Our customers seal housings with silicone by hand, and the beads vary from one operator to the next.
We want to offer them a three-axis benchtop glue dispensing machine that draws taught beads from ordinary cartridges.

1. Volume: 300 machines a year. A hot-melt machine and a curing machine of the same size will follow, and should share its structure where that pays.
2. Work area 300 x 300 x 100 mm. The nozzle must reach every edge of a 300 x 300 mm work surface.
3. Payload: 10 kg of work and fixture, and 3 kg on the head besides its own dispensing gear.
4. Speed: 500 mm/s in the plane and 300 mm/s vertically. Return to a taught point within 0.1 mm.
5. It takes 300 ml silicone cartridges, 49 mm across and 215 mm long, give or take 2 mm. The operator changes them without tools.
6. Beads end cleanly, without a drip. Dispensing tips are Luer lock.
7. Supplies: 230 V mains, and shop air of 5 to 7 bar in 6 mm tube. Our present teach pendant has a nine-pin RS-232 plug.
8. Bench space: 700 mm wide and 700 mm deep, including everything that moves. Two people carry it, so 45 kg at most.
9. An emergency stop cuts the drives and relieves the cartridge. Nothing may drop when power fails.
10. It stands in a dry workshop. Fingers and stray sealant must be kept off the drives.
11. Works cost: 1,600 euros at most.
12. We assemble and wire in house, and have general machining, sheet-metal and finishing shops. Outside firms offer castings, mouldings, extrusions, forgings, printed parts, circuit boards and catalogue motion and pneumatic parts.

## Design

## What the loads come to

A 10 kg load on about 3 kg of table and saddle makes 13 kg to move fore and aft. I estimate the head at 5.8 kg, so 8.8 kg move sideways with its load. The vertical slide takes about 2.5 kg of that plus the 3 kg load, which weigh 54 N. The loaded table at 0.5 m/s holds 13 x 0.5² / 2 = 1.6 J, which the end stops must absorb.

## What moves, and what drives it

| Choice | Taken | Alternative, and why it loses |
|---|---|---|
| Fore-and-aft axis | Table moves under a fixed bridge | A travelling bridge saves depth, but carries posts, beam and head, and needs driving at both sides to stay square |
| Drive | Toothed belt, 60 mm a turn | A 10 mm lead screw must turn at 3,000 rpm for 500 mm/s; the belt pulley turns at 500 |
| Motor | One NEMA 23 stepper frame on all axes | Servos report lost position, but add three encoders and dearer drives to a 1,600 euro machine |
| Cartridge and valve | Side by side | Stacked, their 267 and 205 mm make a 472 mm tower; side by side they take 394 mm |

The table sweeps 600 mm, which the 700 mm depth allows.

Each motor holds 1.2 N m. On a 9.55 mm pitch radius that is 125 N, and I count on 60 N at speed. This gives the loaded table 60 / 13 = 4.6 m/s² before friction, and the head 6.8 m/s². At 6,400 microsteps a turn, one step is 0.0094 mm.

X and Y each run on two 12 mm rails with four blocks. Z has one 15 mm rail with two blocks, which leaves room for the belt and a balance spring beside it.

## Reaching the right-hand edge

The valve stands 47 mm left of the head's middle and the cartridge 47 mm right. With only 300 mm of travel the offset nozzle would leave no room for purging beside the table, so X gets 340 mm. The nozzle runs from x = -190 to 150 over a table that spans -150 to 150, and is purged off the left edge.

The 460 mm between the posts is then full: 2.5 gap + 26.5 idler block + 7.5 + 76 carriage + 340 + 7.5. Each 7.5 is 3 mm of overrun and 4.5 mm of buffer stroke. The right post itself carries the right-hand buffers.

## A slide that must not fall

A spring-applied 1 N m brake on the Z motor's shaft holds 1 / 0.00955 = 105 N at the belt, against 54 N. The spring (5 N initial, 0.15 N/mm) relieves the motor by 21 N at the bottom and 6 N at the top. At the top the motor still carries 48 of its 60 N, so upward acceleration there must be gentle.

## Slots beside the drives

Each carriage passes its cover on two wings, and the slots they run in stay open. Wings 7.5 mm thick would make these up to 11 mm wide, and ISO 13857 then asks for 100 mm to the danger behind them. The wings are therefore 4 to 5 mm thick and the slots at most 7.6 mm wide, which asks for 20 mm; belts, pulleys and brake disc lie at least 26 mm behind. With 100 N on the table's edge, one wing of the saddle takes 162 N at 15 mm, which is 8 MPa.

## Pressure round a thin cartridge

At 7 bar a 1.5 mm plastic wall would see about 0.7 x 47.5 / 3 = 11 MPa, too much to leave on polyethylene. The cartridge therefore stands in a sealed aluminium tube, and air passes its rim so that both sides of the wall see the same pressure. The tube is thinnest at its O-ring groove, 1.55 mm, where the hoop stress is 0.7 x 50 / 3.1 = 11 MPa. The cap has 1.45 mm at its upper grip groove: 0.7 x 56.3 / 2.9 = 14 MPa, against a yield of 240 MPa.

## Ending the bead

A short hose feeds a valve whose coned head opens downward by 4 mm. As it shuts, it rises and draws sealant back from the tip. A 12 mm cylinder gives 56 N to open and 42 N to shut at 5 bar. A spring adds 2.9 x 5.2 = 15 N and is meant to keep the valve shut without air, against 8 to 14 N from sealant at 7 bar.

## Profiles, plate and sheet

Nine extruded sections make the long pieces. At an assumed 1,000 euros a die, that is 30 euros a machine in the first year, and the sister machines share them. Milling such lengths from solid would cost more than that on every machine.

| Pieces | Material | Process and what it asks |
|---|---|---|
| Sides, posts, beam, axis beds, covers, console | 6063-T6 | Extruded: constant section, screw bosses in the profile; rail seats milled in one set-up |
| Carriages, table, tool plate, mounts, brackets | 6061-T6 | Milled from plate |
| Cross members | 6061-T6 | Sawn flat bar, drilled |
| Holder tube, base and cap; valve body, outlet cap | 6061-T6 | Turned; the tube from drawn stock |
| Y end plates, post and console caps, cover strip | 5052-H32 | Laser-cut |
| Deck, floor, rear panel, air box | DC01 steel | Laser-cut, some bent; powder coated |
| Belt keepers, flags, chain bracket | DC01 steel | Laser-cut, the bracket bent; zinc plated |
| Stem, valve head, idler pins | 303 stainless | Turned |
| Valve seat, packing | PTFE | Turned |

Motor mount, idler block and belt jaw are the same piece on all three axes, so each is made 900 times a year. Rails, belts, motors, brake, drivers, supply, buffers, drag chain and pneumatic parts are bought.

## Wires and air

The Y and X motors stand still. Only the Z motor, brake and home-switch leads and three air tubes run through the drag chain on the beam. The 24 V load is 3 x 2 A for the drivers and 1 A for the board, which also feeds brake, relay and valves: 7 A of the supply's 8.8 A.

The stop button at once drops the brake and releases a dump valve that vents the cartridge holder. If it also cut the drivers at once, table and head would coast, if need be into their buffers, and could catch a hand against the bridge. The controller therefore brakes both first: the loaded table needs 0.5 / 4.6 = 0.11 s and 27 mm, the head 0.5 / 6.8 = 0.07 s. After a fixed 0.2 s two timers on the board, one for each contact of the button, open the drivers' relay and shut off the step pulses, whatever the controller does.

## Building and reaching it again

Cross members are dowelled and screwed between the sides. Each axis gets rails, switch and motor on the bench; once mounted, it takes belt, idler and carriage. The Y axis goes on first, then posts and beam, then the Z axis, tool plate, valve and holder. Air box, console, rear panel and the floor with its electrics follow.

Two deck panels slide out rearward, so the leads to the floor's electrics are connected from above. Holes in the Z housing let a key reach the X belt's clamp with the head in place.

## Check against the brief

| Need | Verdict |
|---|---|
| 300 a year, shared structure | The extruded sections are meant for the series; lay out the sister machines to show that they fit |
| Work area | Met: nozzle covers 300 x 300 and runs 5 to 105 mm above the table; lower beads need a fixture under the work |
| Payload | The brake suffices: 105 N against 54 N. Z's 12 N to spare must cover friction and acceleration: check the assumed 60 N on the motor's torque curve, then test fully loaded |
| Speed, 0.1 mm return | To be tested |
| Cartridges | Met: 49 mm enters the 50 mm bore, and the cap clamps 212 to 217 mm and unscrews by hand |
| Clean bead end, Luer tips | Luer met; drip to be tested |
| Mains, air, pendant | Mains and air met: 230 V supply, 6 mm fittings for 10 bar, and at 5 bar the valve's 56 N beats its spring's 27 N. The nine-pin socket fits; get the pendant's pin-out and supply from the buyer |
| 700 x 700 mm | Machine met: about 615 x 625 with the head at its right end, or 680 x 645 with slack leads, the shop's own air hose, the mains lead and the pendant with its plug apart; clip the slack leads down, as they leave only 20 mm |
| 45 kg | 36 kg estimated; weigh the first machine |
| Stop, no drop | To be tested; by calculation the brake holds 105 N against 54 N |
| Guarding | Not met: by calculation no finger reaches a drive through the 7.6 mm slots, but a fingertip can still meet a passing wing, and stray sealant may enter. Before release, the slots need overlapping rubber lips, which the model below still lacks; measure the lips' drag, since Z has just 12 N to spare at the top |
| 1,600 euros | Not costed: add up quotes and shop hours before release; belts, steppers, shared pieces and extrusions serve it |
| Dry workshop, own shops | Met: sheet steel is painted or plated; the processes above are all on the brief's list |

Weak spots to mend before release:

- Without encoders, lost steps show only at the next homing; home before each job, or add encoders.
- When the mains or the controller fail, nothing brakes table and head: they coast, if need be into their buffers, and can catch a hand against the bridge. Both axes need spring-applied brakes like Z's, or the whole work area a guard.
- A faulty controller can drive on for the 0.2 s after a stop: table and head by 0.5 x 0.2 = 0.1 m, and the slide down by 0.3 x 0.2 = 0.06 m, since its motor's 125 N at most and the 54 N of weight can beat the brake's 105 N. With brakes on all axes, the stop could cut the drivers at once.
- A crash at an idler end is held by the belt's pull and the friction of two M4 screws; check belt tension afterwards, and add a stop behind the block.
- The upper Z buffer can give only 2.5 mm before the slide meets the brake; seat the buffer 2 mm lower, which gives it the full 4.5 mm and leaves 1 mm of overrun.
- The closing spring beats sealant at 7 bar by as little as 1 N. A stop vents the holder, but a loss of line air alone relies on that margin; fit a stiffer spring.
- The brake's lead passes a chamfered metal hole without a grommet; put a split sleeve round the lead once its plug, which needs the 8 mm hole, is through.

design.py (build123d, millimetres) builds the pieces and their assembly, and ends with product, the parts list, where each made piece names the folder of its shop programs. Its other words: bodies: what moves as one, the first standing still; joins: how the copies of a body hold; joints: a tree, each at 0 in the pose drawn; stops: copies that meet at the end of a range; loops: pins that close a linkage; couples: gears, screws, belts and cables; springs: their two ends; cables: drawn only; order: each copy with the way it comes from, and how far; show: about six seconds of the product at work; carries: the load of its use; yearly: how many are made in a year; spec: the ratings, loads, sizes and flows of such a product; drives: what moves each axis; tools: tool points with their payload. Part 1 of 5:

FILE: design.py
"""Three-axis benchtop silicone dispensing robot, work area 300 x 300 x 100 mm."""

import math
from collections import Counter

from build123d import *


UP, DOWN, LEFT, RIGHT, FRONT, BACK = (0, 0, 1), (0, 0, -1), (-1, 0, 0), (1, 0, 0), (0, -1, 0), (0, 1, 0)
BOTH = (-1, 1)

# Threads and their holes
G18, G14 = 9.728, 13.157  # ISO 228 G1/8 and G1/4; their PTFE tape or sealing rings aren't drawn
PITCH = {3: 0.5, 4: 0.7, 5: 0.8, 6: 1, 12: 1, 16: 1, G18: 0.907, G14: 1.337}
CORE = {3: 2.5, 4: 3.3, 5: 4.2, 6: 5, 12: 11, 16: 15, G18: 8.8, G14: 11.8}
CLEAR = {3: 3.4, 4: 4.5, 5: 5.5, 6: 6.6}
COUNTERBORE = {3: 6.5, 4: 8, 5: 10}
COUNTERSINK = {3: 6.72, 4: 8.96}  # ISO 10642
CLINCH_HOLE = {3: 4.2, 4: 5.4}
LEAD_IN, RELIEF_OVER = 0.5, 0.3  # chamfer of a bore; an inside relief over its thread's diameter
THIN, THICK = 1.5, 2  # sheet gauges
CUT_EDGE = 0.4  # chamfer where a hand meets a piece that is too large for the tumbler
DOWEL_D, DOWEL_IN, DOWEL_OUT = 4, 6, 4  # ISO 2338 m6: pressed into one piece, and standing out into the other
DOWEL_PRESS, DOWEL_SLIP, DOWEL_CORE = 3.98, 4.03, 3.8  # reamed, and masked for anodising
STUD_HOLE = 4  # self-clinching stud M4

# Base
FOOT_H, FOOT_Y = 15, (50, 450)
BASE_W, BASE_L, BASE_H = 460, 500, 120
BASE_TOP = FOOT_H + BASE_H
SIDE_W, SIDE_WALL = 30, 2.5
INNER_W = BASE_W - 2 * SIDE_W
SLOT_MOUTH, SLOT_LIP, SLOT_W, SLOT_DEEP = 6.2, 3, 11.2, 9.2  # profile slot 6
SIDE_SLOTS = (25, 95)  # above the base's underside
SIDE_PORTS, SIDE_BOSS = (6, 106), 10  # screws of the rear panel
LEDGE_W, LEDGE_T = 14, 6
DECK_TOP, DECK_GROOVE, DECK_PLAY = BASE_TOP - 3, 6, 0.25
DECK_W, HATCH_W, HATCH_X = 110, 149, 130  # a strip under the Y bed, and a panel each side that slides out rearward for wiring
HATCH_LIP, HATCH_SCREWS, HATCH_SCREW_DOWN, HATCH_NOTCH = 18, 90, 12, 7
CROSS_W, CROSS_H, CROSS_Y, CROSS_SCREWS = 40, 20, (45, 400), 22
CROSS_TOP = DECK_TOP - THICK
HATCH_TOP, HATCH_END = CROSS_TOP + THIN, BASE_L + THICK + THIN
CROSS_SEAT = 14  # depth of the counterbores
LEDGE_X = INNER_W / 2 - LEDGE_W / 2 - 1
FLOOR_SCREWS = [(i * LEDGE_X, y) for i in BOTH for y in (20, 175, 325, 480)]
VENT_L, VENT_W, VENT_PITCH, VENTS, VENT_AT = 60, 4, 10, 14, (90, 70)

# Console: y from the front of the base sides, height above the base's underside
CONSOLE_WALL, CONSOLE_FLAT, CONSOLE_SLOPE, CONSOLE_ROUND = 2.5, 6, 40, 5
NOSE, NOSE_LOW, PANEL, PANEL_TOP = 56, 56, 38, 43
NOSE_TOP = BASE_H - (NOSE - CONSOLE_FLAT) * math.tan(math.radians(CONSOLE_SLOPE))
CONSOLE_PORTS, PORT_BOSS = [(-5, 115.5), (-51.5, 70), (-33.5, 4.5)], 8
CAP_LAP, CAP_SCREW_Y = 15, 8
BUTTON_X, STOP_X, BUTTON_DOWN = (21, 71, 171), 121, 39  # the last is measured down the slope
BUTTON_HOLE, STOP_HOLE = 19.2, 22.3
ROCKER_X, DSUB_X, PANEL_ROW = 131, -150, 22
ROCKER_CUT, DSUB_CUT, DSUB_SCREWS = (28.5, 22), (19.6, 11.4), 25  # DE-9 shell
JACK_POST_H = 4  # with the console's wall, the distance between mated flanges to IEC 60807-3

# Rear panel and electrics
FAN_AT, FAN_SCREWS, FAN_SLOTS = (80, 75), 50, (30, 44, 52, 55, 55, 52, 44, 30)
INLET_AT, INLET_CUT, INLET_SCREWS = (155, 80), (27.5, 32), 40
EARTH_X, EARTH_Z = {"inlet": 172, "to frame": 154, "to supply": 136, "to floor": 118}, 34  # a stud for each conductor
FLOOR_EARTH_AT, CONSOLE_EARTH_AT, FRAME_EARTH_X = (120, 445), (185, -16), (155, 175)
VALVE_SOCKET_AT, M12_HOLE = (-120, 92), 12.3
FLOOR_TOP = FOOT_H + THICK
SUPPLY_AT, SUPPLY_SCREWS = (120, 310), (50, 150)  # its screws may enter 4 deep at most
DRIVER_X, DRIVER_Y, DRIVER_SCREWS = -68, (435, 312, 189), 112  # for Y, X and Z
RELAY_AT, RELAY_SCREWS = (15, 170), 44
BOARD_AT, BOARD_L, BOARD_W, BOARD_T, BOARD_INSET, STANDOFF_H = (-102, 65), 160, 90, 1.6, 5, 10
BOARD_Z = FOOT_H + STANDOFF_H
BOARD_HOLES = [(x, j * (BOARD_W / 2 - BOARD_INSET)) for x in (BOARD_INSET - BOARD_L / 2, 0, BOARD_L / 2 - BOARD_INSET) for j in BOTH]
SOCKET_ROW = 37
JST = {"XH": (2.5, 4.9, 5.75, 7, 10), "PH": (2, 3.9, 4.5, 6, 8), "VH": (3.96, 3.9, 8.5, 3.2, 16.5)}  # pitch, length beyond the pins, width, height of the header and with its plug
HEADER_PINS_Y, VH_HOLE = 0.5, 1.7  # the pins stand off a header's middle
SOCKETS = {  # series, pins, x, row; XH carries logic, PH and VH 24 V, and only plugs of one pin-out share a housing
    "Y step": ("XH", 4, -64, 1), "X step": ("XH", 4, -50, 1), "Z step": ("XH", 4, -36, 1), "X home": ("XH", 3, -23, 1), "Z home": ("XH", 3, -11, 1),
    "Y home": ("XH", 3, 12, 1), "valve": ("PH", 4, 30, 1), "relay": ("PH", 5, 47, 1), "fan": ("PH", 2, 62, 1),
    "pendant": ("XH", 5, -47, -1), "start": ("XH", 2, -22, -1), "home": ("XH", 2, -11, -1), "purge": ("XH", 2, 11, -1),
    "stop": ("VH", 4, 30, -1), "brake": ("PH", 3, 46, -1), "power": ("VH", 2, 62, -1)}
PLUG_IN, PLUG_OUT, PLUG_TIGHT = 5, 3, 0.04  # an XH plug: within its socket, beyond it, and its friction lock

# All three axes: x runs along the travel from its middle, y across, z up from the rail seat
RAIL_Y, WEB_TOP, WEB_BACK, TROUGH_W, TROUGH = 27.5, 1, -9, 27, -6
SEAT_PLAY, SEAT_RUN_OUT = 1, 8
TRAVEL, RAIL_L, RAIL_W, RAIL_H, RAIL_PITCH, RAIL_SINK = 300, 385, 12, 8, 25, 4.5  # miniature rail 12
BLOCK_TOP, BLOCK_GAP, BLOCK_HOLES, CARRIAGE_L = 13, 40, (15, 20), 76
X_TRAVEL, X_RAIL_L = 340, 425  # longer than the table, since the nozzle stands beside the slide
Z_TRAVEL, Z_RAIL_L, Z_RAIL_W, Z_RAIL_H, Z_RAIL_PITCH = 100, 205, 15, 10, 40  # miniature rail 15
Z_BLOCK_TOP, Z_BLOCK_GAP, Z_BLOCK_HOLES, Z_CARRIAGE_L = 16, 43, (20, 25), 96
BELT_PITCH, BELT_W, BELT_MID, BELT_BACK, BELT_LAND, BELT_TOOTH = 3, 15, 3.5, 0.8, 0.38, 1.15  # HTD 3M
PULLEY_TEETH, PULLEY_FLANGE, PULLEY_W, PULLEY_HUB_L, PULLEY_HOLE, FLANGE_T = 20, 22, 18, 7, 24, 1
PITCH_R = PULLEY_TEETH * BELT_PITCH / (2 * math.pi)
BELT_L, X_BELT_L, Z_BELT_L, MOTOR_X, X_MOTOR_X, Z_MOTOR_X = 861, 882, 522, 195, 185.5, 115.5
MOTOR_SCREWS, MOTOR_PILOT = 47.14, 38.2  # NEMA 23
SHAFT_L, Z_SHAFT_L, MOTOR_SOCKET = 21, 43, (0, 31, -47.5)
MOUNT_L, MOUNT_W, MOUNT_T, MOUNT_SCREWS = 57, 76, 6, (36, 65)
BEARING_D, BEARING_BORE, BEARING_W, IDLER_SHOULDER, IDLER_RECESS = 13, 6, 5, 11.5, 2.5  # bearing 686
BEARING_SEAT = BEARING_D - 0.015  # N7
PIN_SEAT_D, PIN_PRESS, PIN_PLAY, PIN_THREAD_L, SLEEVE_BORE = 8, 0.03, 0.01, 8, 6.1
FITTING_TOP, FITTING_SEAT = 18.5, 14  # idler and stop blocks: top, and where their screws bear
IDLER_FRONT, IDLER_REAR, IDLER_BLOCK_W, IDLER_EARS_W = 10, 16.5, 49, 68
IDLER_SCREWS, IDLER_ADJUST, JACK_Y, JACK_Z, JACK_L = [(-9.5, j * 17.5) for j in BOTH], 4, 30, 5, 12
ABUTMENT_AT = ((DOWEL_D - Z_RAIL_L) / 2, JACK_Y)  # Z has one rail: its second jack screw bears on a pin
BUFFER_D, BUFFER_H, BUFFER_Y, BUFFER_Z, OVERRUN = 10, 10, -26, 14.5, 3  # a buffer at each end of each rail
BUFFER_STROKE, IDLER_BUFFER_Y, BUFFER_ROOM = 4.5, -21, (-13.5, 9)  # the loaded table's 1.6 J are taken up before metal meets; the room's side and floor
BUFFER_SEAT = IDLER_FRONT + BUFFER_STROKE - BUFFER_H
STOP_L, STOP_W, STOP_SCREWS = 11, 26, 15
JAW_L, JAW_BACK, JAW_GROOVE, JAW_ANGLE, JAW_SCREWS = 30, 0.5, 2, 60, [(-11, 4.2), (11, 4.2)]  # vee grooves wedge the flanks of ten teeth
JAW_FACE, JAW_DEEP = round(PITCH_R - BELT_LAND, 2), JAW_GROOVE / 2 / math.tan(math.radians(JAW_ANGLE / 2))
KEEPER_H, KEEPER_SQUEEZE, BELT_PUNCH = 16, 0.1, 3.2
KEEPER_FACE = JAW_FACE + BELT_LAND + BELT_BACK - KEEPER_SQUEEZE
FLAG_T, FLAG_H, FLAG_TAIL, FLAG_REACH, FLAG_SCREWS, FLAG_Z = 1, 10, 11, 29, 12, 4.5  # flag and keeper are screwed to the two ends of the same holes
SENSOR_BEYOND, SENSOR_SCREWS, SENSOR_HOLE, SENSOR_ROOM, SENSOR_SOCKET = 26, [(9, -4), (9, 4)], 12.5, 24, -7

# Y axis and table
Y_MID, TABLE_Y = 262, 221
Y_SEAT = DECK_TOP - WEB_BACK
Y_UNIT_W, Y_UNIT_TOP, Y_SHOULDER, Y_SHOULDER_FROM = 120, 22, 2.5, 42
Y_COVER_T, Y_COVER_LIP, Y_COVER_BOSS, Y_COVER_GROOVE = 2, 12, 7, 54.5  # the covers' lips leave slots under 8 mm, too narrow for a finger to reach a drive
Y_BED_PORT, Y_COVER_PORT = (45, -1), (56.5, 17.5)
Y_BED_SCREWS, Y_BED_SEAT = [(y - Y_MID, j * 45) for y in CROSS_Y for j in BOTH], -3
Y_BED_DOWELS = [(-46, 12), (46, 12)]  # on the rear cross member
SADDLE_TOP, SADDLE_SEAT, SADDLE_WING, SADDLE_DROP, SADDLE_CHEEK = 19, 16, (4, 9), (43, 52), (61.5, 73)
TABLE, TABLE_T, TABLE_UNDER, TABLE_GRID, TABLE_ROWS = 300, 10, 25, 40, 8
TABLE_SCREWS, TABLE_SEAT, TABLE_DATUM, TABLE_DATUM_D = (134, 60), 5.5, (-110, -110), 6.6
TABLE_DOWELS = [(i * TABLE_SCREWS[0] / 2, 0) for i in BOTH]

# Bridge
POST_W, POST_D, POST_Y, POST_TOP, POST_WALL = 25, 100, 375, 493, 4
POST_RIB_T, POST_WEB_T = 7, 2.5  # the beam's screws clamp through the ribs
POST_GROOVES, GROOVE = (8, 72), (1.2, 0.5)
POST_BOLTS, POST_PLUG_D, POST_CAP_SCREWS = (25, 82), 11, (5, 62)
DUCT_Y, DUCT, DUCT_ROUND, DUCT_LOW = 77, (24, 40), 6, 75  # cable windows of the left post
BEAM_H, BEAM_Z, BEAM_WALL, BEAM_SEAT, BEAM_LIP = 98, 443, 3.5, 26, 7  # seat and lip: behind the posts' front
BEAM_PORTS, BEAM_PORT_Y, BEAM_BOSS = (15, 44, 94), 45.5, (6.8, 9)
POST_DOWELS, POST_DOWEL_Z = BEAM_PORTS[::2], 114  # in the outer ribs, above the base's underside; they square the bridge
BEAM_BACK_SCREWS = (-195, -65, 65, 195)
BEAM_CABLE_X, BEAM_CABLE_Y, BEAM_CABLE_D = -213, 456, 14.5
STRIP_L, STRIP_H, STRIP_SCREWS = 508, 80, (497, 30)
HEAD_X, TOOL_OFFSET = -141, 47  # the valve stands so far left of the head's middle, and the holder right
HEAD_OFFSET, X_JAW = 12.5, -19  # head and belt jaw, from the middle of the X carriage
X_MID = TABLE / 2 + TOOL_OFFSET - HEAD_OFFSET - X_TRAVEL / 2  # the travel ends with the nozzle over the table's right edge
X_PLATE_W, X_WING, X_WING_W, X_CARRIAGE_TOP, X_CARRIAGE_SEAT = 82, (20, 24), 102, 31, 20
X_BUFFER_Z, X_BUFFER_ROOM = 19, 76  # the right buffers stand in the post, clear of the rail blocks, and enter a notch in the carriage
X_SENSOR_Y, X_HOME_INSIDE = 431, 1  # the X home switch stands on the beam, under the motor hood, and trips inside the travel

# Z axis
Z_MID, Z_SLIDE_Z, Z_LOW, Z_HIGH = 443, 450, 296, 588
Z_SEAT_Y = POST_Y + BEAM_SEAT - X_CARRIAGE_TOP + WEB_BACK
Z_UNIT_W, Z_WALL, Z_WALL_TOP, Z_WALL_GROOVES = 98, 3, 30.5, (-2, 7, 16, 25)
Z_UNIT_ROW, Z_PORT = 46, (40.5, -4)
Z_UNIT_SCREWS = [(x, j * Z_UNIT_ROW) for x in (-40.5, 16) for j in BOTH]  # on the X carriage, from the head's middle
Z_UNIT_DOWELS = [(-RAIL_Y, j * Z_UNIT_ROW) for j in BOTH]
Z_COVER_W, Z_COVER_TOP, Z_COVER_T, Z_COVER_LIP, Z_COVER_SCREWS, Z_COVER_GROOVES = 84, 49, 2, 12, 30, (29, 33)
Z_END_T, Z_END_SHOULDER, END_ROUND = 6, 34, 2.5
HOOD_W, HOOD_D, HOOD_WALL, HOOD_LOW, HOOD_BOSS = 82, 66, 2, 509.5, 7
HOOD_REAR, HOOD_GROOVES = WEB_BACK - HOOD_D, (-24, -39, -54, -69)
HOOD_PORTS = [(j * (HOOD_W - HOOD_BOSS) / 2, z) for j in BOTH for z in (-24, HOOD_REAR + HOOD_BOSS / 2)]
HOOD_CABLES, HOOD_CABLE_D = [(Z_MOTOR_X, -59.5), (79, -52)], 12.2  # holes in its left wall
LID_FLAG_X, LID_FLAG_H, LID_FLAG_Y = (10, 30), 10, Z_SEAT_Y - X_SENSOR_Y - THIN / 2  # a tab of the hood's lid is the X home flag
Z_CARRIAGE_W, Z_WING, Z_CARRIAGE_SEAT, Z_CHEEK_L, Z_CHEEK_T, Z_CHEEK_TOP = 90, (31.5, 36), 23, 60, 11, 51
Z_CARRIAGE_TOP, Z_RISER = 26, 34
Z_PAD_L, Z_PAD_W, Z_BUFFER_Y = 4.5, 14, -38  # where the buffers meet the carriage; the upper one stands beside the brake
SPRING_TOP, SPRING_LOW, SPRING_Y, SPRING_Z = 139, -38, 35, 8.5  # anchors on housing and carriage
SPRING_D, SPRING_WIRE, ANCHOR_NECK = 13, 1.2, 3
SPRING_L = SPRING_TOP - SPRING_LOW - (Z_SLIDE_Z - Z_MID)

# Z brake, on the motor's shaft in front of the pulley; x and y from that shaft
BRAKE_D, BRAKE_L, BRAKE_PCD, BRAKE_SLEEVE, BRAKE_HUB, BRAKE_HUB_L, BRAKE_GRIP = 56, 29, 48, 5.5, 14, 10, 26
BRAKE_DISC, BRAKE_ARMATURE, BRAKE_GAP, BRAKE_LEAD_Z, BRAKE_LEAD_TURN = 5, 3, 0.15, 14.5, -60
BRAKE_Z, BRAKE_PLATE_T, BRAKE_NOTCH = 17.5, 4, (-17, -11.2)  # the notch clears the upper rail block
BRAKE_SCREWS = [(BRAKE_PCD / 2 * math.cos(math.radians(a)), BRAKE_PCD / 2 * math.sin(math.radians(a))) for a in (0, 120, 240)]
BRAKE_SEAT_W, BRAKE_SEAT_FRONT, BRAKE_SEAT_SCREWS, BRAKE_LUG = 55, -9, [(23, -23), (23, 23)], (9, 12)
BRAKE_ROOM_X, BRAKE_ROOM_D = 60.5, 57  # the carriage's hollow, from its middle
LEAD_HOLE_AT, LEAD_HOLE = (9.5, -32.5), 8  # the brake's plug passes housing and motor mount
KEY_W, KEY_L = 2, 8  # DIN 6885 A

# Drag chain
LINKS, LINK_PITCH, LINK_H, LINK_W, LINK_WALL, LINK_PIN, LINK_BEND = 23, 20, 20, 36, 2, 9, 30.5
CHAIN_R, CHAIN_X, CHAIN_Y, CHAIN_END_X = 43, -140, 457, -153
CHAIN_Z = BEAM_Z + BEAM_H / 2 + LINK_H / 2 + 0.2
CHAIN_SCREWS = [(-16, -5), (-16, 5)]  # from the end pivots
TONGUE_L, TONGUE_W, TIE_X = 29, 22, -25.5  # the lines are tied to a tongue on each end bracket
LAYER = 1.4  # the brake's cable lies on the home switch's
BRACKET_X, BRACKET_H, BRACKET_D, BRACKET_SCREWS = (-185, -158), 36, 38, (12, 28)
BRACKET_TOP, BRACKET_SCREW_X = BEAM_Z + BEAM_H / 2 + 2 * CHAIN_R, HEAD_X - (HOOD_W - HOOD_BOSS) / 2
BRACKET_NUTS = [(x, y + CHAIN_Y - Z_SEAT_Y + HOOD_REAR) for x, y in CHAIN_SCREWS]

# Tool plate and cartridge holder; heights are above the bench
PLATE_W, PLATE_T, PLATE_LOW, PLATE_HIGH, PLATE_NOTCH = 110, 8, 280, 480, (26, 329)
PLATE_SCREWS, PLATE_SEAT, PLATE_HOLES = (PLATE_W - Z_CHEEK_T, 30), 4.5, (300, 320, 340, 360, 380)
PLATE_DOWELS = [(i * PLATE_SCREWS[0] / 2, 24) for i in BOTH]
PLATE_Y = Z_SEAT_Y - Z_CHEEK_TOP - PLATE_T
TOOL_OUT = 40
HOLDER_X, VALVE_X, TOOL_Y = HEAD_X + TOOL_OFFSET, HEAD_X - TOOL_OFFSET, PLATE_Y - TOOL_OUT
BACK_W, BACK_T, BACK_SCREWS, RING_SCREWS = 60, 6, [(x, z) for x in (-20, 0) for z in (397, 450)], 48
FOOT_Z, FOOT_T, COLLAR_Z, COLLAR_T, COLLAR_D, RING_PLAY = 365, 10, 517, 11, 78, 0.2
NECK_D, BASE_FLANGE_T, BASE_THREAD, BASE_SPIGOT_L, NOSE_SOCKET, NOSE_DEEP = 36, 2, 52, 15, 16, 18
TUBE_D, TUBE_BORE, TUBE_TOP, TUBE_THREAD_L, HOLDER_PITCH, RELIEF_L, RELIEF_DEEP = 56, 50, 602, 12, 1.5, 3, 1.1
TUBE_Z = FOOT_Z + FOOT_T + BASE_FLANGE_T
CAP_D, CAP_Z, CAP_H, CAP_ROOF, CAP_GROOVES, CAP_GROOVE = 60, 580, 33, 6, (11, 23), (1.5, 0.4)
CAP_MOUTH, TUBE_MOUTH, MOUTH_LEAD = 10, 4, 1.2  # plain bores that seal on the O-rings; the cap clamps cartridges 212 to 217 long
SEAL_GLAND, SEAL_W, SEAL_Z = 1.6, 2.7, 583  # for a 2 mm cord, squeezed 20%; the last is the upper groove's lower flank
BASE_SEAL_D, TUBE_SEAL_D = (d + RELIEF_OVER - 2 * SEAL_GLAND for d in (BASE_THREAD, TUBE_D))
BYPASS_D, BYPASS_DEEP, BYPASS_R = 5.5, 1, 23.75  # air passes the cartridge's rim, so that its thin wall has the same pressure on both sides
GASKET_T, OUTLET_GASKET, OUTLET_RECESS = 3, (28, 19), 2.4  # squeezed 20% when the cartridge stands on the base
CARTRIDGE_Z, CARTRIDGE_L = TUBE_Z + BASE_SPIGOT_L, 215
FEED_Z, HOSE_X, HOSE_D, HOSE_BORE, CLIP_X = 351.5, (-171, -106), 12, 8, (-159, -116)

# Suck-back valve
CLAMP_Z, CLAMP_T, CLAMP_W, CLAMP_SCREWS = 331, 8, 32, (-2, 10)
CLAMP_RELIEF_D, CLAMP_RELIEF_Y = 17, 2.5  # the screw presses the barrel on the two edges of this hollow, as in a vee
DIMPLE_D, DIMPLE_FLOOR = 4.1, 8.5  # the screw's tip sets the barrel's height and turn
VALVE_D, VALVE_TOP, VALVE_SHOULDER, VALVE_END, VALVE_THREAD, VALVE_TURN = 20, 386, 303, 294, 16, -35
VALVE_FLANGE, VALVE_FLANGE_T, VALVE_FLANGE_R, VALVE_FLAT, VALVE_FLAT_L = 26, 6, 3, 8, 18
GLAND_THREAD, GLAND_THREAD_L, PACKING_Z, PACKING_D, PACKING_L, PACKING_GROOVE = 12, 8, 363, 10, 6, (7, 2.5)  # P4 O-ring
GLAND_Z = PACKING_Z + 2 * PACKING_L
GLAND_NOSE_L, GLAND_NECK, GLAND_HEAD_Z, GLAND_HEAD_H, GLAND_FLATS = 4, (10.6, 2), 14, 4, 12
THROAT_D, THROAT_L, CHAMBER_D = 4.2, 4, 7
SEAT_Z, SEAT_D, SEAT_BORE, SEAT_T, SEAT_ANGLE = 293, 12, 5.5, 4, 30
STEM_D, STEM_Z, STEM_TOP, STEM_THREADS, PACKING_BORE = 4, 294.6, 413, (5, 11), 4.1
STEM_NECK, VALVE_NECK = (2.3, 1), (14.6, 2)  # thread reliefs
POPPET_D, POPPET_TOP_D, POPPET_L, POPPET_TIP, POPPET_THREAD_L = 7, 4.6, 12, (4, 2.5), 6
OUTLET_Z, OUTLET_CONE, OUTLET_END_D, OUTLET_GAP, PORT_DEEP = 256, 13, 14, 0.4, 8
OUTLET_FLATS, OUTLET_FLATS_L, POPPET_SLOT = 17, 18, 1  # for a spanner and a screwdriver, when the valve is cleaned
SPACER_D, SPACER_L, CYLINDER_H, CYLINDER_HOLES = 8, 25, 32, 16.3  # SDA12 with magnet
CYLINDER_SCREWS = [(i * CYLINDER_HOLES / 2, i * CYLINDER_HOLES / 2) for i in BOTH]
VALVE_STROKE = 4  # the last millimetre of the cylinder's 5 is kept to press the poppet on its seat
CYLINDER_Z, CYLINDER_PORTS, ELBOW_LEAN = VALVE_TOP + SPACER_L, (6, 26), 35
ROD_OUT, STEM_NUT_H = 4, 2.4
CLOSER_D, CLOSER_WIRE, RETAINER_T, RETAINER_L, RETAINER_BORE = 11, 1, 0.8, 2.4, 3.1  # the closing spring and its seat
CLOSER_Z, RETAINER_Z = GLAND_Z + GLAND_HEAD_Z + GLAND_HEAD_H, CYLINDER_Z - ROD_OUT - STEM_NUT_H
CLOSER_L = RETAINER_Z - RETAINER_T - CLOSER_Z
NOZZLE_Z = 238

# Air box; x from the post's outer face, y from its front, z from its underside
BOX_W, BOX_D, BOX_H, BOX_Y, BOX_Z = 74, 100, 194, 355, 296
BOX_LIP, BOX_RELIEF, BOX_CORNER, BOX_SEAM = 15, 4, 3.5, 0.3
BOX_MID = -BOX_W / 2
GAUGE_Z, THROTTLE_Z, REGULATOR_Z = 146, 98, 51
BOX_CONTROLS = [(GAUGE_Z, 40.5), (THROTTLE_Z, M12_HOLE), (REGULATOR_Z, 30.5)]  # height and size of their holes
BOX_OUTLETS = [(-18, 21), (-28, 85), (-53, 65)]  # shut, open, holder
BOX_INLET, BOX_SOCKET = (-35, 87), (-49, 24)
BOX_SCREWS = [(45, 170), (45, 110), (74, 55)]
LID_SCREWS = [(y, z) for z in (9.5, BOX_H - 9.5) for y in (20, 80)]
SOLENOID_Z, SOLENOID_SCREWS = 107.5, [(-9, -8), (-9, 8)]
DUMP_X, DUMP_Z, DUMP_PORT, DUMP_SCREWS = BOX_OUTLETS[2][0], 156, BOX_D - THIN - BOX_OUTLETS[2][1], [(0, -7), (0, 7)]
TUBE = 6  # air tube


def grid(a, b):
    """The four corners of an a x b pattern about the origin."""
    return [(i * a / 2, j * b / 2) for i in BOTH for j in BOTH]


def shifted(points, x, y=0):
    return [(a + x, b + y) for a, b in points]


def level(points, z):
    return [(x, y, z) for x, y in points]


def row(length, pitch):
    """A rail's holes."""
    count = int((length - 10) // pitch) + 1
    return [(k - (count - 1) / 2) * pitch for k in range(count)]


def facing(point, z, x=None):
    return Plane(point, x_dir=x, z_dir=z).location


class Slide:
    """The layout of one belt axis, in its own frame."""

    def __init__(self, name, plane, at, travel, motor, belt, carriage, home, rails, rail_holes, block_gap, block_holes, jaw=0):
        self.name, self.plane, self.frame, self.at, self.travel, self.motor, self.belt, self.home, self.rails = name, plane, plane.location, at, travel, motor, belt, home, rails
        self.moving = self.frame * Pos(at, 0, 0)
        self.jaw = at + jaw
        self.clamp = self.frame * Pos(self.jaw, 0, 0)
        self.span = (belt - PULLEY_TEETH * BELT_PITCH) / 2
        self.idler = motor - self.span
        self.stop, self.stop_z = (travel + carriage) / 2 + OVERRUN + BUFFER_H, BUFFER_Z
        self.idler_buffers = [math.copysign(IDLER_BUFFER_Y, y) for y in rails]
        self.stop_buffers = [math.copysign(BUFFER_Y, y) for y in rails]
        take_up = IDLER_ADJUST / 2 if home < 0 else 0  # at the idler's end the stop moves out as the belt is tightened
        self.sensor = home * (travel / 2 + SENSOR_BEYOND + take_up)
        self.phase = (self.jaw + BELT_PITCH / 2 - self.idler) % BELT_PITCH  # the belt's teeth lie in the jaw's grooves
        self.rotor = self.frame * Pos(motor, 0, 0) * Rot(0, 0, 90 - math.degrees((self.phase - self.span) % BELT_PITCH / PITCH_R))
        self.wheel = self.frame * Pos(self.idler, 0, 0) * Rot(0, 0, 90 - math.degrees(self.phase / PITCH_R))
        self.rail_screws = [(x, y) for y in rails for x in rail_holes]
        self.blocks = [(i * block_gap / 2, y) for y in rails for i in BOTH]
        self.block_screws = [p for x, y in self.blocks for p in shifted(grid(*block_holes), x, y)]
        self.mount_screws = shifted(grid(*MOUNT_SCREWS), motor)
        self.idler_screws = shifted(IDLER_SCREWS, self.idler)
        self.stop_screws = [(self.stop + STOP_L / 2, y + j * STOP_SCREWS / 2) for y in self.stop_buffers for j in BOTH]
        self.switch = facing((self.sensor, 0, TROUGH), UP, (home, 0, 0))


TWIN_RAILS = (-RAIL_Y, RAIL_Y)
Y = Slide("Y", Plane((0, Y_MID, Y_SEAT), BACK, UP), TABLE_Y - Y_MID, TRAVEL, MOTOR_X, BELT_L, CARRIAGE_L, -1, TWIN_RAILS, row(RAIL_L, RAIL_PITCH), BLOCK_GAP, BLOCK_HOLES)
X = Slide("X", Plane((X_MID, POST_Y + BEAM_SEAT, BEAM_Z), RIGHT, FRONT), HEAD_X - HEAD_OFFSET - X_MID, X_TRAVEL, X_MOTOR_X, X_BELT_L, CARRIAGE_L, -1, TWIN_RAILS,
          row(X_RAIL_L, RAIL_PITCH), BLOCK_GAP, BLOCK_HOLES, X_JAW)
X.stop, X.stop_z, X.stop_screws = BASE_W / 2 - X_MID, X_BUFFER_Z, []  # the right post is the stop
X.sensor = X_HOME_INSIDE - X_TRAVEL / 2 + HEAD_OFFSET + LID_FLAG_X[0]
X.switch = facing((X.sensor, BEAM_H / 2, POST_Y + BEAM_SEAT - X_SENSOR_Y), BACK, LEFT)
Z = Slide("Z", Plane((HEAD_X, Z_SEAT_Y, Z_MID), UP, FRONT), Z_SLIDE_Z - Z_MID, Z_TRAVEL, Z_MOTOR_X, Z_BELT_L, Z_CARRIAGE_L, 1, (-RAIL_Y,), row(Z_RAIL_L, Z_RAIL_PITCH), Z_BLOCK_GAP, Z_BLOCK_HOLES)
Z.stop_buffers, Z.stop_screws = [Z_BUFFER_Y], shifted(BRAKE_SEAT_SCREWS, Z.motor)  # the brake's seat is the upper stop
AXES = (Y, X, Z)

SLOPE = Pos(0, -CONSOLE_FLAT, BASE_H) * Rot(CONSOLE_SLOPE, 0, 0) * Pos(0, -BUTTON_DOWN, 0)  # the row of buttons on the console
SUPPLY_HOLES = shifted(grid(*SUPPLY_SCREWS), *SUPPLY_AT)
DRIVER_HOLES = [(DRIVER_X, y + j * DRIVER_SCREWS / 2) for y in DRIVER_Y for j in BOTH]
RELAY_HOLES = [(RELAY_AT[0], RELAY_AT[1] + j * RELAY_SCREWS / 2) for j in BOTH]
STANDOFFS = shifted(BOARD_HOLES, *BOARD_AT)
REAR_SCREWS = [(i * (BASE_W - SIDE_W) / 2, FOOT_H + z) for i in BOTH for z in SIDE_PORTS]
FAN_HOLES = shifted(grid(FAN_SCREWS, FAN_SCREWS), *FAN_AT)
HATCH_HOLES = [(i * HATCH_X + j * HATCH_SCREWS / 2, HATCH_TOP - HATCH_SCREW_DOWN) for i in BOTH for j in BOTH]
INLET_HOLES = [(INLET_AT[0] + i * INLET_SCREWS / 2, INLET_AT[1]) for i in BOTH]


# Features; each works on the part or sketch that is being built


def block(x0, x1, y0, y1, z0, z1, mode=Mode.ADD):
    with Locations(((x0 + x1) / 2, (y0 + y1) / 2, (z0 + z1) / 2)):
        Box(abs(x1 - x0), abs(y1 - y0), abs(z1 - z0), mode=mode)


def slab(length, width, z0, z1, mode=Mode.ADD):
    block(-length / 2, length / 2, -width / 2, width / 2, z0, z1, mode)


def rod(d, z0, z1, at=((0, 0),), mode=Mode.ADD):
    with Locations(*level(at, (z0 + z1) / 2)):
        Cylinder(d / 2, abs(z1 - z0), mode=mode)


def spigot(point, way, d, length):
    with Locations(facing(point, way)):
        Cylinder(d / 2, length, align=(Align.CENTER, Align.CENTER, Align.MIN))


def hexagon(flats, z0, z1, mode=Mode.ADD):
    with BuildSketch(Plane.XY.offset(z0)) as section:
        RegularPolygon(flats / 2, 6, major_radius=False)
    extrude(section.sketch, amount=z1 - z0, mode=mode)


def turn(*profile, mode=Mode.ADD):
    """Revolves (diameter, z) points about z."""
    with BuildSketch(Plane.XZ) as section:
        Polygon(*[(d / 2, z) for d, z in profile], align=None)
    revolve(section.sketch, Axis.Z, mode=mode)


def drill(points, side, d, depth):
    """Holes that start at the points, on a face that looks toward side."""
    with Locations(*[facing(p, side) for p in points]):
        Cylinder(d / 2, depth, align=(Align.CENTER, Align.CENTER, Align.MAX), mode=Mode.SUBTRACT)


def tap(points, side, thread, depth, blind=False):
    drill(points, side, thread, depth)
    if blind:
        drill(points, side, CORE[thread], depth + 3 * PITCH[thread])


def dowel_holes(points, side, d):
    """Blind and reamed; a pressed pin stops on the step."""
    depth = DOWEL_IN if d == DOWEL_PRESS else DOWEL_OUT + 0.5
    drill(points, side, d, depth)
    drill(points, side, DOWEL_CORE, depth + 1)


def counterbore(points, side, thread, seat, depth):
    drill(points, side, CLEAR[thread], depth)
    drill(points, side, COUNTERBORE[thread], seat)


def countersink(points, side, thread, depth):
    drill(points, side, CLEAR[thread], depth)
    with Locations(*[facing(p, side) for p in points]):
        Cone(1, COUNTERSINK[thread] / 2, COUNTERSINK[thread] / 2 - 1, align=(Align.CENTER, Align.CENTER, Align.MAX), mode=Mode.SUBTRACT)


def lead_hole(point, side, depth):
    """The brake's sheathed lead lies still in it; its mouth is chamfered."""
    drill([point], side, LEAD_HOLE, depth)
    with Locations(facing(point, side)):
        Cone(1, LEAD_HOLE / 2 + LEAD_IN, LEAD_HOLE / 2 + LEAD_IN - 1, align=(Align.CENTER, Align.CENTER, Align.MAX), mode=Mode.SUBTRACT)


def bore(d, z0, z1):
    """A bore on the z axis, with a lead-in at z1."""
    lead = math.copysign(LEAD_IN, z1 - z0)
    turn((0, z0), (d, z0), (d, z1 - lead), (d + 2 * LEAD_IN, z1), (0, z1), mode=Mode.SUBTRACT)


def break_rim(*faces):
    chamfer([edge for face in faces for edge in face.outer_wire().edges()], CUT_EDGE)


def seal_mouth(d, length):
    """A bore from z = 0 with a gentle lead-in for an O-ring."""
    turn((0, 0), (d + 2 * LEAD_IN, 0), (d, MOUTH_LEAD), (d, length), (0, length), mode=Mode.SUBTRACT)


def window(place, size, radius, depth):
    with BuildSketch(Plane(place)) as outline:
        RectangleRounded(*size, radius)
    extrude(outline.sketch, amount=-depth, mode=Mode.SUBTRACT)


def patch(x0, x1, y0, y1, mode=Mode.ADD):
    with Locations(((x0 + x1) / 2, (y0 + y1) / 2)):
        Rectangle(abs(x1 - x0), abs(y1 - y0), mode=mode)


def patches(x0, x1, y0, y1, mode=Mode.ADD):
    """A rectangle and its mirror image."""
    for i in BOTH:
        patch(i * x0, i * x1, y0, y1, mode)


def pierce(points, d):
    with Locations(*points):
        Circle(d / 2, mode=Mode.SUBTRACT)


def draw_along_x(section, x0, x1):
    extrude(Plane.YZ.offset(x0) * section, amount=x1 - x0, dir=RIGHT)


def bent_section(leg_x, leg_y, t, radius, lip=0):
    """Bent sheet with its outer corner at the origin; a lip returns from the end of the y leg."""
    with BuildSketch() as section:
        patch(0, leg_x, 0, t)
        patch(0, t, 0, leg_y)
        if lip:
            patch(0, lip, leg_y - t, leg_y)
        for inset, r in ((0, radius + t), (t, radius)):
            corners = [(inset, inset)] + [(inset, leg_y - inset)] * bool(lip)
            fillet([v for v in section.vertices() if any(math.dist((v.X, v.Y), c) < 0.01 for c in corners)], r)
    return section.sketch


# Base


def side_section():
    """x runs inward from the outer face."""
    deck, ledge, middle = DECK_TOP - FOOT_H, CROSS_TOP - CROSS_H - FOOT_H, SIDE_W / 2
    with BuildSketch() as section:
        patch(0, SIDE_W, 0, BASE_H)
        fillet(section.vertices().group_by(Axis.X)[0], 1.5)
        patch(SIDE_WALL, SIDE_W - SIDE_WALL, SIDE_WALL, BASE_H - SLOT_DEEP - SIDE_WALL, Mode.SUBTRACT)
        for z in SIDE_PORTS:
            patch(middle - SIDE_BOSS / 2, middle + SIDE_BOSS / 2, z - PORT_BOSS / 2, z + PORT_BOSS / 2)
        for z in SIDE_SLOTS:
            patch(0, SLOT_DEEP + SIDE_WALL, z - SLOT_W / 2 - SIDE_WALL, z + SLOT_W / 2 + SIDE_WALL)
        with Locations(*[Pos(0, z) for z in SIDE_SLOTS], Pos(middle, BASE_H) * Rot(0, 0, -90)):
            patch(0, SLOT_LIP, -SLOT_MOUTH / 2, SLOT_MOUTH / 2, Mode.SUBTRACT)
            patch(SLOT_LIP, SLOT_DEEP, -SLOT_W / 2, SLOT_W / 2, Mode.SUBTRACT)
        patch(SIDE_W, SIDE_W + LEDGE_W, THICK, THICK + LEDGE_T)
        patch(SIDE_W, SIDE_W + LEDGE_W, ledge - LEDGE_T, ledge)
        patch(SIDE_W - DECK_GROOVE, SIDE_W, deck - THICK - DECK_PLAY, deck + DECK_PLAY, Mode.SUBTRACT)
    return section.sketch


def base_side(hand):
    """hand: 1 for the left side, whose inside is toward +x, -1 for the right."""
    with BuildPart() as side:
        extrude(Plane((0, 0, 0), (hand, 0, 0), (0, -hand, 0)) * side_section(), amount=BASE_L, dir=BACK)
        ledge, middle = hand * (BASE_W / 2 - LEDGE_X), hand * SIDE_W / 2
        tap([(ledge, y + j * CROSS_SCREWS / 2, CROSS_TOP - CROSS_H - FOOT_H) for y in CROSS_Y for j in BOTH], UP, 5, LEDGE_T)
        tap([(ledge, y, THICK) for x, y in FLOOR_SCREWS if x > 0], DOWN, 4, LEDGE_T)
        tap([(middle, y, 0) for y in FOOT_Y], DOWN, 5, SIDE_PORTS[0] + PORT_BOSS / 2)
        tap([(middle, BASE_L, z) for z in SIDE_PORTS], BACK, 4, 10, blind=True)
        drill([(ledge, y, CROSS_TOP - CROSS_H - FOOT_H) for y in CROSS_Y], UP, DOWEL_PRESS, LEDGE_T)
        dowel_holes([(0, POST_Y + y, POST_DOWEL_Z) for y in POST_DOWELS], (-hand, 0, 0), DOWEL_PRESS)
        if hand > 0:
            window(facing((0, POST_Y + DUCT_Y, DUCT_LOW - FOOT_H), LEFT, BACK), DUCT, DUCT_ROUND, SIDE_W)
    return side.part


def make_left_side():
    return base_side(1)


def make_right_side():
    return base_side(-1)


def make_cross_member():
    with BuildPart() as member:
        slab(INNER_W - 1, CROSS_W, -CROSS_H, 0)
        counterbore(level(grid(2 * LEDGE_X, CROSS_SCREWS), 0), UP, 5, CROSS_SEAT, CROSS_H)
        tap([(y, 0, 0) for x, y in Y_BED_SCREWS[:2]], UP, 5, 11, blind=True)
        tap([(x, 0, -CROSS_H) for x in FRAME_EARTH_X], DOWN, 4, 8, blind=True)
        drill([(i * LEDGE_X, 0, 0) for i in BOTH], UP, DOWEL_SLIP, CROSS_H)
        dowel_holes(level(Y_BED_DOWELS, 0), UP, DOWEL_PRESS)
    return member.part


def make_deck():
    with BuildPart() as deck:
        with BuildSketch():
            patch(-DECK_W / 2, DECK_W / 2, DECK_PLAY, BASE_L - DECK_PLAY)
            with Locations((0, Y_MID + Y.motor)):
                RectangleRounded(MOUNT_W + 3, MOUNT_L + 3, 3, mode=Mode.SUBTRACT)
            pierce([(y, Y_MID + x) for x, y in Y_BED_SCREWS], CLEAR[6])
            pierce(shifted(Y_BED_DOWELS, 0, CROSS_Y[1]), CLEAR[4])
            pierce([(0, Y_MID + Y.sensor)], SENSOR_ROOM)
        extrude(amount=THICK)
    return deck.part


def make_deck_panel():
    """The origin is in the middle of the outer corner; its edges run in the side's groove and under the Y bed."""
    with BuildPart() as panel:
        extrude(Plane((0, 0, 0), FRONT, RIGHT) * bent_section(HATCH_END - DECK_PLAY, HATCH_LIP, THIN, THIN), amount=HATCH_W / 2, both=True)
        break_rim(panel.faces().sort_by(Axis.Z)[0])
        with BuildSketch(Plane.XY.offset(-2 * THIN)), GridLocations(HATCH_W, 0, 2, 1):  # the lip's upright edges
            RegularPolygon(CUT_EDGE, 4)
        extrude(amount=-HATCH_LIP, mode=Mode.SUBTRACT)
        drill([(i * HATCH_SCREWS / 2, 0, -HATCH_SCREW_DOWN) for i in BOTH], BACK, CLEAR[4] + 0.5, THIN)
    return panel.part


def make_floor():
    with BuildPart() as floor:
        with BuildSketch():
            patch(0.5 - INNER_W / 2, INNER_W / 2 - 0.5, 0.5, BASE_L - 0.5)
            pierce(FLOOR_SCREWS, CLEAR[4] + 0.5)
            pierce(SUPPLY_HOLES, CLEAR[4])
            pierce([FLOOR_EARTH_AT], STUD_HOLE)
            pierce(DRIVER_HOLES + RELAY_HOLES, CLINCH_HOLE[4])
            pierce(STANDOFFS, CLINCH_HOLE[3])
            with Locations(VENT_AT), GridLocations(VENT_PITCH, 0, VENTS, 1):
                SlotOverall(VENT_L, VENT_W, rotation=90, mode=Mode.SUBTRACT)
        extrude(amount=THICK)
    return floor.part


def make_rear_panel():
    """y is the height above the bench; z points into the base."""
    with BuildPart() as panel:
        with BuildSketch() as outline:
            with Locations((0, FOOT_H + BASE_H / 2)):
                RectangleRounded(BASE_W, BASE_H, 1.5)
            pierce(REAR_SCREWS, CLEAR[4] + 0.5)
            pierce(FAN_HOLES, CLEAR[4])
            pierce([(x, EARTH_Z) for x in EARTH_X.values()], STUD_HOLE)
            pierce(HATCH_HOLES, CLINCH_HOLE[4])
            with Locations(*[(i * HATCH_X, BASE_TOP) for i in BOTH]):
                RectangleRounded(HATCH_W + 2, 2 * HATCH_NOTCH, 1, mode=Mode.SUBTRACT)
            fillet(outline.vertices().group_by(Axis.Y)[-1].sort_by(Axis.X)[1:-1], 1)
            pierce(INLET_HOLES, CLINCH_HOLE[3])
            pierce([VALVE_SOCKET_AT], M12_HOLE)
            with Locations(INLET_AT):
                RectangleRounded(*INLET_CUT, 2, mode=Mode.SUBTRACT)  # IEC 60320 C14 with fuse
            for k, length in enumerate(FAN_SLOTS):
                with Locations((FAN_AT[0], FAN_AT[1] + (k - (len(FAN_SLOTS) - 1) / 2) * (VENT_W + 2.5))):
                    SlotOverall(length, VENT_W, mode=Mode.SUBTRACT)
        extrude(amount=THICK)
        break_rim(*panel.faces().filter_by(Plane.XY))
        slots = [wire for wire in panel.faces().sort_by(Axis.Z)[0].inner_wires() if wire.bounding_box().size.X > min(FAN_SLOTS) - 1]
        chamfer([edge for slot in slots for edge in slot.edges()], CUT_EDGE)
    return panel.part


def console_outline(rear, inset=0):
    with BuildSketch() as outline:
        Polygon((rear, 0), (rear, BASE_H), (-CONSOLE_FLAT, BASE_H), (-NOSE, NOSE_TOP), (-NOSE, NOSE_LOW), (-PANEL, PANEL_TOP), (-PANEL, 0), align=None)
        fillet([v for v in outline.vertices() if v.X < 0 and v.Y > 0], CONSOLE_ROUND)
        fillet([v for v in outline.vertices() if v.X < 0 and v.Y < 1], CONSOLE_WALL + 0.5)
        if inset:
            offset(amount=-inset)
    return outline.sketch


def console_section():
    with BuildSketch() as section:
        add(console_outline(0))
        add(console_outline(CAP_LAP, CONSOLE_WALL), mode=Mode.SUBTRACT)
        with Locations(*CONSOLE_PORTS):
            Circle(PORT_BOSS / 2)
    return section.sketch


def make_console():
    with BuildPart() as console:
        draw_along_x(console_section(), -BASE_W / 2, BASE_W / 2)
        normal = Plane(SLOPE).z_dir
        drill([(SLOPE * Pos(x, 0)).position for x in BUTTON_X], normal, BUTTON_HOLE, 2 * CONSOLE_WALL)
        drill([(SLOPE * Pos(STOP_X, 0)).position], normal, STOP_HOLE, 2 * CONSOLE_WALL)
        window(facing((ROCKER_X, -PANEL, PANEL_ROW), FRONT, RIGHT), ROCKER_CUT, 1.6, CONSOLE_WALL)
        window(facing((DSUB_X, -PANEL, PANEL_ROW), FRONT, RIGHT), DSUB_CUT, 2.5, CONSOLE_WALL)
        drill([(DSUB_X + i * DSUB_SCREWS / 2, -PANEL, PANEL_ROW) for i in BOTH], FRONT, 3.2, CONSOLE_WALL)
        drill([(*CONSOLE_EARTH_AT, 0)], DOWN, STUD_HOLE, CONSOLE_WALL)
        for i in BOTH:
            tap([(i * BASE_W / 2, y, z) for y, z in CONSOLE_PORTS], (i, 0, 0), 3, 8, blind=True)
    return console.part


def make_console_cap():
    with BuildPart() as cap:
        with BuildSketch():
            add(console_outline(CAP_LAP))
            pierce(CONSOLE_PORTS, CLEAR[3])
            pierce([(CAP_SCREW_Y, z) for z in SIDE_SLOTS], CLEAR[4])
        extrude(amount=THIN)
    return cap.part


# Pieces that the three axes share


def web(width):
    """The floor of an axis profile, with the belt's trough."""
    patch(-width / 2, width / 2, WEB_BACK, WEB_TOP)
    patch(-TROUGH_W / 2, TROUGH_W / 2, TROUGH, WEB_TOP, Mode.SUBTRACT)


def rail_seats(axis):
    """The first rail lies against its seat's outer shoulder; a second floats."""
    length, width = {Y: (RAIL_L, RAIL_W), X: (X_RAIL_L, RAIL_W), Z: (Z_RAIL_L, Z_RAIL_W)}[axis]
    with BuildSketch() as seats, Locations(*[(0, y + SEAT_PLAY / 2 * (y < 0)) for y in axis.rails]):
        RectangleRounded(length + 2 * SEAT_RUN_OUT, width + SEAT_PLAY, 5.5)
    return seats.sketch

def machine_web(axis, switch_wall=TROUGH - WEB_BACK):
    """Rail seats, and the holes of drive and home switch."""
    extrude(rail_seats(axis), amount=WEB_TOP, mode=Mode.SUBTRACT)
    tap(level(axis.rail_screws, 0), UP, 3, -WEB_BACK)
    tap(level(axis.mount_screws + axis.idler_screws + axis.stop_screws, WEB_TOP), UP, 4, WEB_TOP - WEB_BACK)
    seat = Plane(axis.switch)
    tap([seat.from_local_coords(p) for p in SENSOR_SCREWS], seat.z_dir, 3, switch_wall)
    drill([seat.origin], seat.z_dir, SENSOR_HOLE, switch_wall)
    drill([(axis.motor, 0, TROUGH)], UP, PULLEY_HOLE, TROUGH - WEB_BACK)


def make_motor_mount():
    with BuildPart() as mount:
        slab(MOUNT_L, MOUNT_W, 0, MOUNT_T)
        fillet(mount.edges().filter_by(Axis.Z), 3)
        bore(MOTOR_PILOT, MOUNT_T, 0)
        tap(level(grid(MOTOR_SCREWS, MOTOR_SCREWS), 0), DOWN, 4, MOUNT_T)
        drill(level(grid(*MOUNT_SCREWS), 0), DOWN, CLEAR[4], MOUNT_T)
        lead_hole((*LEAD_HOLE_AT, 0), DOWN, MOUNT_T)
    return mount.part


def make_tensioner():
    with BuildPart() as holder:
        with BuildSketch(Plane.XY.offset(WEB_TOP)) as plan:
            patch(-IDLER_REAR, IDLER_FRONT, -IDLER_BLOCK_W / 2, IDLER_BLOCK_W / 2)
            patch(0, IDLER_FRONT, -IDLER_EARS_W / 2, IDLER_EARS_W / 2)
            fillet([v for v in plan.vertices() if abs(v.X) < 0.01 and abs(v.Y) < IDLER_EARS_W / 2 - 1], 4.5)
        extrude(amount=FITTING_TOP - WEB_TOP)
        with BuildSketch(Plane.XY.offset(WEB_TOP)):  # room for idler and belt
            Circle(PULLEY_HOLE / 2)
            patch(0, IDLER_FRONT, -PULLEY_HOLE / 2, PULLEY_HOLE / 2)
        extrude(amount=BLOCK_TOP - WEB_TOP, mode=Mode.SUBTRACT)
        for width, z in ((CLEAR[4], WEB_TOP), (COUNTERBORE[4], FITTING_SEAT)):
            with BuildSketch(Plane.XY.offset(z)), Locations(*IDLER_SCREWS):
                SlotCenterToCenter(IDLER_ADJUST, width)
            extrude(amount=FITTING_TOP - z, mode=Mode.SUBTRACT)
        bore(PIN_SEAT_D, BLOCK_TOP, FITTING_TOP)
        tap([(IDLER_FRONT, j * JACK_Y, JACK_Z) for j in BOTH], RIGHT, 4, IDLER_FRONT + 4)
        with BuildSketch(Plane.XY.offset(BUFFER_ROOM[1])):
            with Locations((BUFFER_SEAT, BUFFER_ROOM[0])):
                RectangleRounded(IDLER_EARS_W, IDLER_EARS_W, 2.5, align=(Align.MIN, Align.MAX))
            mirror(about=Plane.XZ)
        extrude(amount=FITTING_TOP, mode=Mode.SUBTRACT)
        tap([(BUFFER_SEAT, j * IDLER_BUFFER_Y, BUFFER_Z) for j in BOTH], RIGHT, 3, 6, blind=True)
    return holder.part


def make_idler_pin():
    """z = 0 is the shoulder that the upper bearing lies against."""
    seat, journal = PIN_SEAT_D + PIN_PRESS, BEARING_BORE - PIN_PLAY
    top, end = FITTING_TOP - BELT_MID - PULLEY_W / 2, IDLER_RECESS - PULLEY_W + 0.3
    with BuildPart() as pin:
        turn((0, end), (journal - 0.6, end), (journal, end + 0.3), (journal, 0), (seat - 0.6, 0), (seat, LEAD_IN), (seat, top - 0.3), (seat - 0.6, top), (0, top))
        tap([(0, 0, end)], DOWN, 4, PIN_THREAD_L, blind=True)
    return pin.part


def make_idler_spacer():
    return washer(PIN_SEAT_D, SLEEVE_BORE, PULLEY_W - IDLER_RECESS - 2 * BEARING_W)


def make_end_stop():
    with BuildPart() as stop:
        block(0, STOP_L, -STOP_W / 2, STOP_W / 2, WEB_TOP, FITTING_TOP)
        counterbore([(STOP_L / 2, j * STOP_SCREWS / 2, FITTING_TOP) for j in BOTH], UP, 4, FITTING_TOP - FITTING_SEAT, FITTING_TOP)
        tap([(0, 0, BUFFER_Z)], LEFT, 3, 6, blind=True)
    return stop.part


def make_belt_clamp():
    low = BELT_MID - BELT_W / 2
    with BuildPart() as clamp:
        with BuildSketch(Plane.XY.offset(low)):
            patch(-JAW_L / 2, JAW_L / 2, JAW_BACK, JAW_FACE)
            with Locations((0, JAW_FACE)), GridLocations(BELT_PITCH, 0, JAW_L // BELT_PITCH, 1):
                Polygon((0, -JAW_DEEP), (JAW_GROOVE / 2, 0), (-JAW_GROOVE / 2, 0), align=None, mode=Mode.SUBTRACT)
        extrude(amount=BLOCK_TOP - low)
        tap(level(JAW_SCREWS, BLOCK_TOP), UP, 3, 10, blind=True)
        tap([(i * FLAG_SCREWS / 2, JAW_BACK, FLAG_Z) for i in BOTH], FRONT, 3, JAW_FACE)
    return clamp.part


def make_belt_keeper():
    """Two screws through the belt draw it on to the jaw."""
    with BuildPart() as keeper:
        with BuildSketch():
            RectangleRounded(JAW_L, KEEPER_H, 1)
            pierce([(i * FLAG_SCREWS / 2, 0) for i in BOTH], CLEAR[3])
        extrude(amount=THICK)
    return keeper.part


def make_home_flag():
    with BuildPart() as flag:
        with BuildSketch() as outline:
            patch(-FLAG_TAIL, FLAG_REACH, -FLAG_H / 2, FLAG_H / 2)
            fillet(outline.vertices(), 1)
            pierce([(i * FLAG_SCREWS / 2, 0) for i in BOTH], CLEAR[3])
        extrude(amount=FLAG_T / 2, both=True)
    return flag.part


# Y axis


def y_bed_section():
    with BuildSketch() as section:
        web(Y_UNIT_W)
        patches(Y_SHOULDER_FROM, Y_UNIT_W / 2, WEB_TOP, Y_SHOULDER)
        patches(Y_UNIT_W / 2 - 8, Y_UNIT_W / 2 - SIDE_WALL, WEB_BACK + SIDE_WALL, Y_SHOULDER - SIDE_WALL, Mode.SUBTRACT)
    return section.sketch


def make_y_bed():
    with BuildPart() as bed:
        draw_along_x(y_bed_section(), -Y_MID, BASE_L - Y_MID)
        machine_web(Y)
        counterbore(level(Y_BED_SCREWS, Y_SHOULDER), UP, 5, Y_SHOULDER - Y_BED_SEAT, Y_SHOULDER - WEB_BACK)
        drill([(CROSS_Y[1] + y - Y_MID, x, Y_SHOULDER) for x, y in Y_BED_DOWELS], UP, DOWEL_SLIP, Y_SHOULDER - WEB_BACK)
        for x, side in ((-Y_MID, LEFT), (BASE_L - Y_MID, RIGHT)):
            tap([(x, j * Y_BED_PORT[0], Y_BED_PORT[1]) for j in BOTH], side, 4, 10, blind=True)
    return bed.part


def y_cover_section():
    with BuildSketch() as section:
        patch(-Y_UNIT_W / 2, Y_UNIT_W / 2, Y_UNIT_TOP - Y_COVER_T, Y_UNIT_TOP)
        patches(Y_UNIT_W / 2 - Y_COVER_BOSS, Y_UNIT_W / 2, Y_UNIT_TOP - PORT_BOSS, Y_UNIT_TOP)
        patches(Y_UNIT_W / 2 - Y_COVER_T, Y_UNIT_W / 2, Y_UNIT_TOP - Y_COVER_LIP, Y_UNIT_TOP)
        fillet(section.vertices().group_by(Axis.Y)[-1], 1.5)
        patches(Y_COVER_GROOVE - GROOVE[0] / 2, Y_COVER_GROOVE + GROOVE[0] / 2, Y_UNIT_TOP - GROOVE[1], Y_UNIT_TOP, Mode.SUBTRACT)
    return section.sketch


def make_y_cover():
    with BuildPart() as cover:
        draw_along_x(y_cover_section(), -BASE_L / 2, BASE_L / 2)
        for i in BOTH:
            tap([(i * BASE_L / 2, j * Y_COVER_PORT[0], Y_COVER_PORT[1]) for j in BOTH], (i, 0, 0), 3, 8, blind=True)
    return cover.part


def make_y_end_plate():
    with BuildPart() as plate:
        with BuildSketch() as outline:
            patch(-Y_UNIT_W / 2, Y_UNIT_W / 2, BASE_TOP - Y_SEAT + 0.3, Y_UNIT_TOP)
            fillet(outline.vertices(), 1.5)
            pierce([(j * Y_BED_PORT[0], Y_BED_PORT[1]) for j in BOTH], CLEAR[4])
            pierce([(j * Y_COVER_PORT[0], Y_COVER_PORT[1]) for j in BOTH], CLEAR[3])
        extrude(amount=THIN)
    return plate.part


def make_saddle():
    with BuildPart() as saddle:
        with BuildSketch(Plane.YZ):
            patch(-SADDLE_DROP[1], SADDLE_DROP[1], BLOCK_TOP, SADDLE_TOP)
            patches(*SADDLE_DROP, SADDLE_WING[0], SADDLE_TOP)
            patches(SADDLE_DROP[0], SADDLE_CHEEK[1], *SADDLE_WING)  # the wings pass under the cover's lips
            patches(*SADDLE_CHEEK, SADDLE_WING[0], TABLE_UNDER)
        extrude(amount=CARRIAGE_L / 2, both=True)
        counterbore(level(Y.block_screws + JAW_SCREWS, SADDLE_TOP), UP, 3, SADDLE_TOP - SADDLE_SEAT, SADDLE_TOP - BLOCK_TOP)
        tap(level(grid(*TABLE_SCREWS[::-1]), TABLE_UNDER), UP, 5, 10, blind=True)
        dowel_holes([(y, x, TABLE_UNDER) for x, y in TABLE_DOWELS], UP, DOWEL_PRESS)
    return saddle.part


def make_table():
    with BuildPart() as table:
        slab(TABLE, TABLE, 0, TABLE_T)
        fillet(table.edges().filter_by(Axis.Z), 2)
        with Locations((0, 0, TABLE_T)), GridLocations(TABLE_GRID, TABLE_GRID, TABLE_ROWS, TABLE_ROWS):
            Hole(4 / 2)  # M4, for fixtures
        counterbore(level(grid(*TABLE_SCREWS), TABLE_T), UP, 5, TABLE_SEAT, TABLE_T)
        drill([(*TABLE_DATUM, TABLE_T)], UP, TABLE_DATUM_D, TABLE_T)
        faces = table.faces().sort_by(Axis.Z)
        chamfer([*faces[0].edges(), *faces[-1].edges()], CUT_EDGE)
        dowel_holes(level(TABLE_DOWELS, 0), DOWN, DOWEL_SLIP)
    return table.part


# Bridge and X axis


def post_section():
    """y runs back from the front face."""
    with BuildSketch() as section:
        patch(-POST_W / 2, POST_W / 2, 0, POST_D)
        fillet(section.vertices(), 1.5)
        patch(POST_WALL - POST_W / 2, POST_W / 2 - POST_WALL, POST_WALL, POST_D - 3, Mode.SUBTRACT)
        for y, t in [(y, POST_RIB_T) for y in BEAM_PORTS] + [(POST_CAP_SCREWS[1], POST_WEB_T)]:
            patch(-POST_W / 2, POST_W / 2, y - t / 2, y + t / 2)
        with Locations(*[(0, y) for y in POST_CAP_SCREWS]):
            Circle(HOOD_BOSS / 2)
        for y in POST_GROOVES:
            patches(POST_W / 2 - GROOVE[1], POST_W / 2, y - GROOVE[0] / 2, y + GROOVE[0] / 2, Mode.SUBTRACT)
    return section.sketch
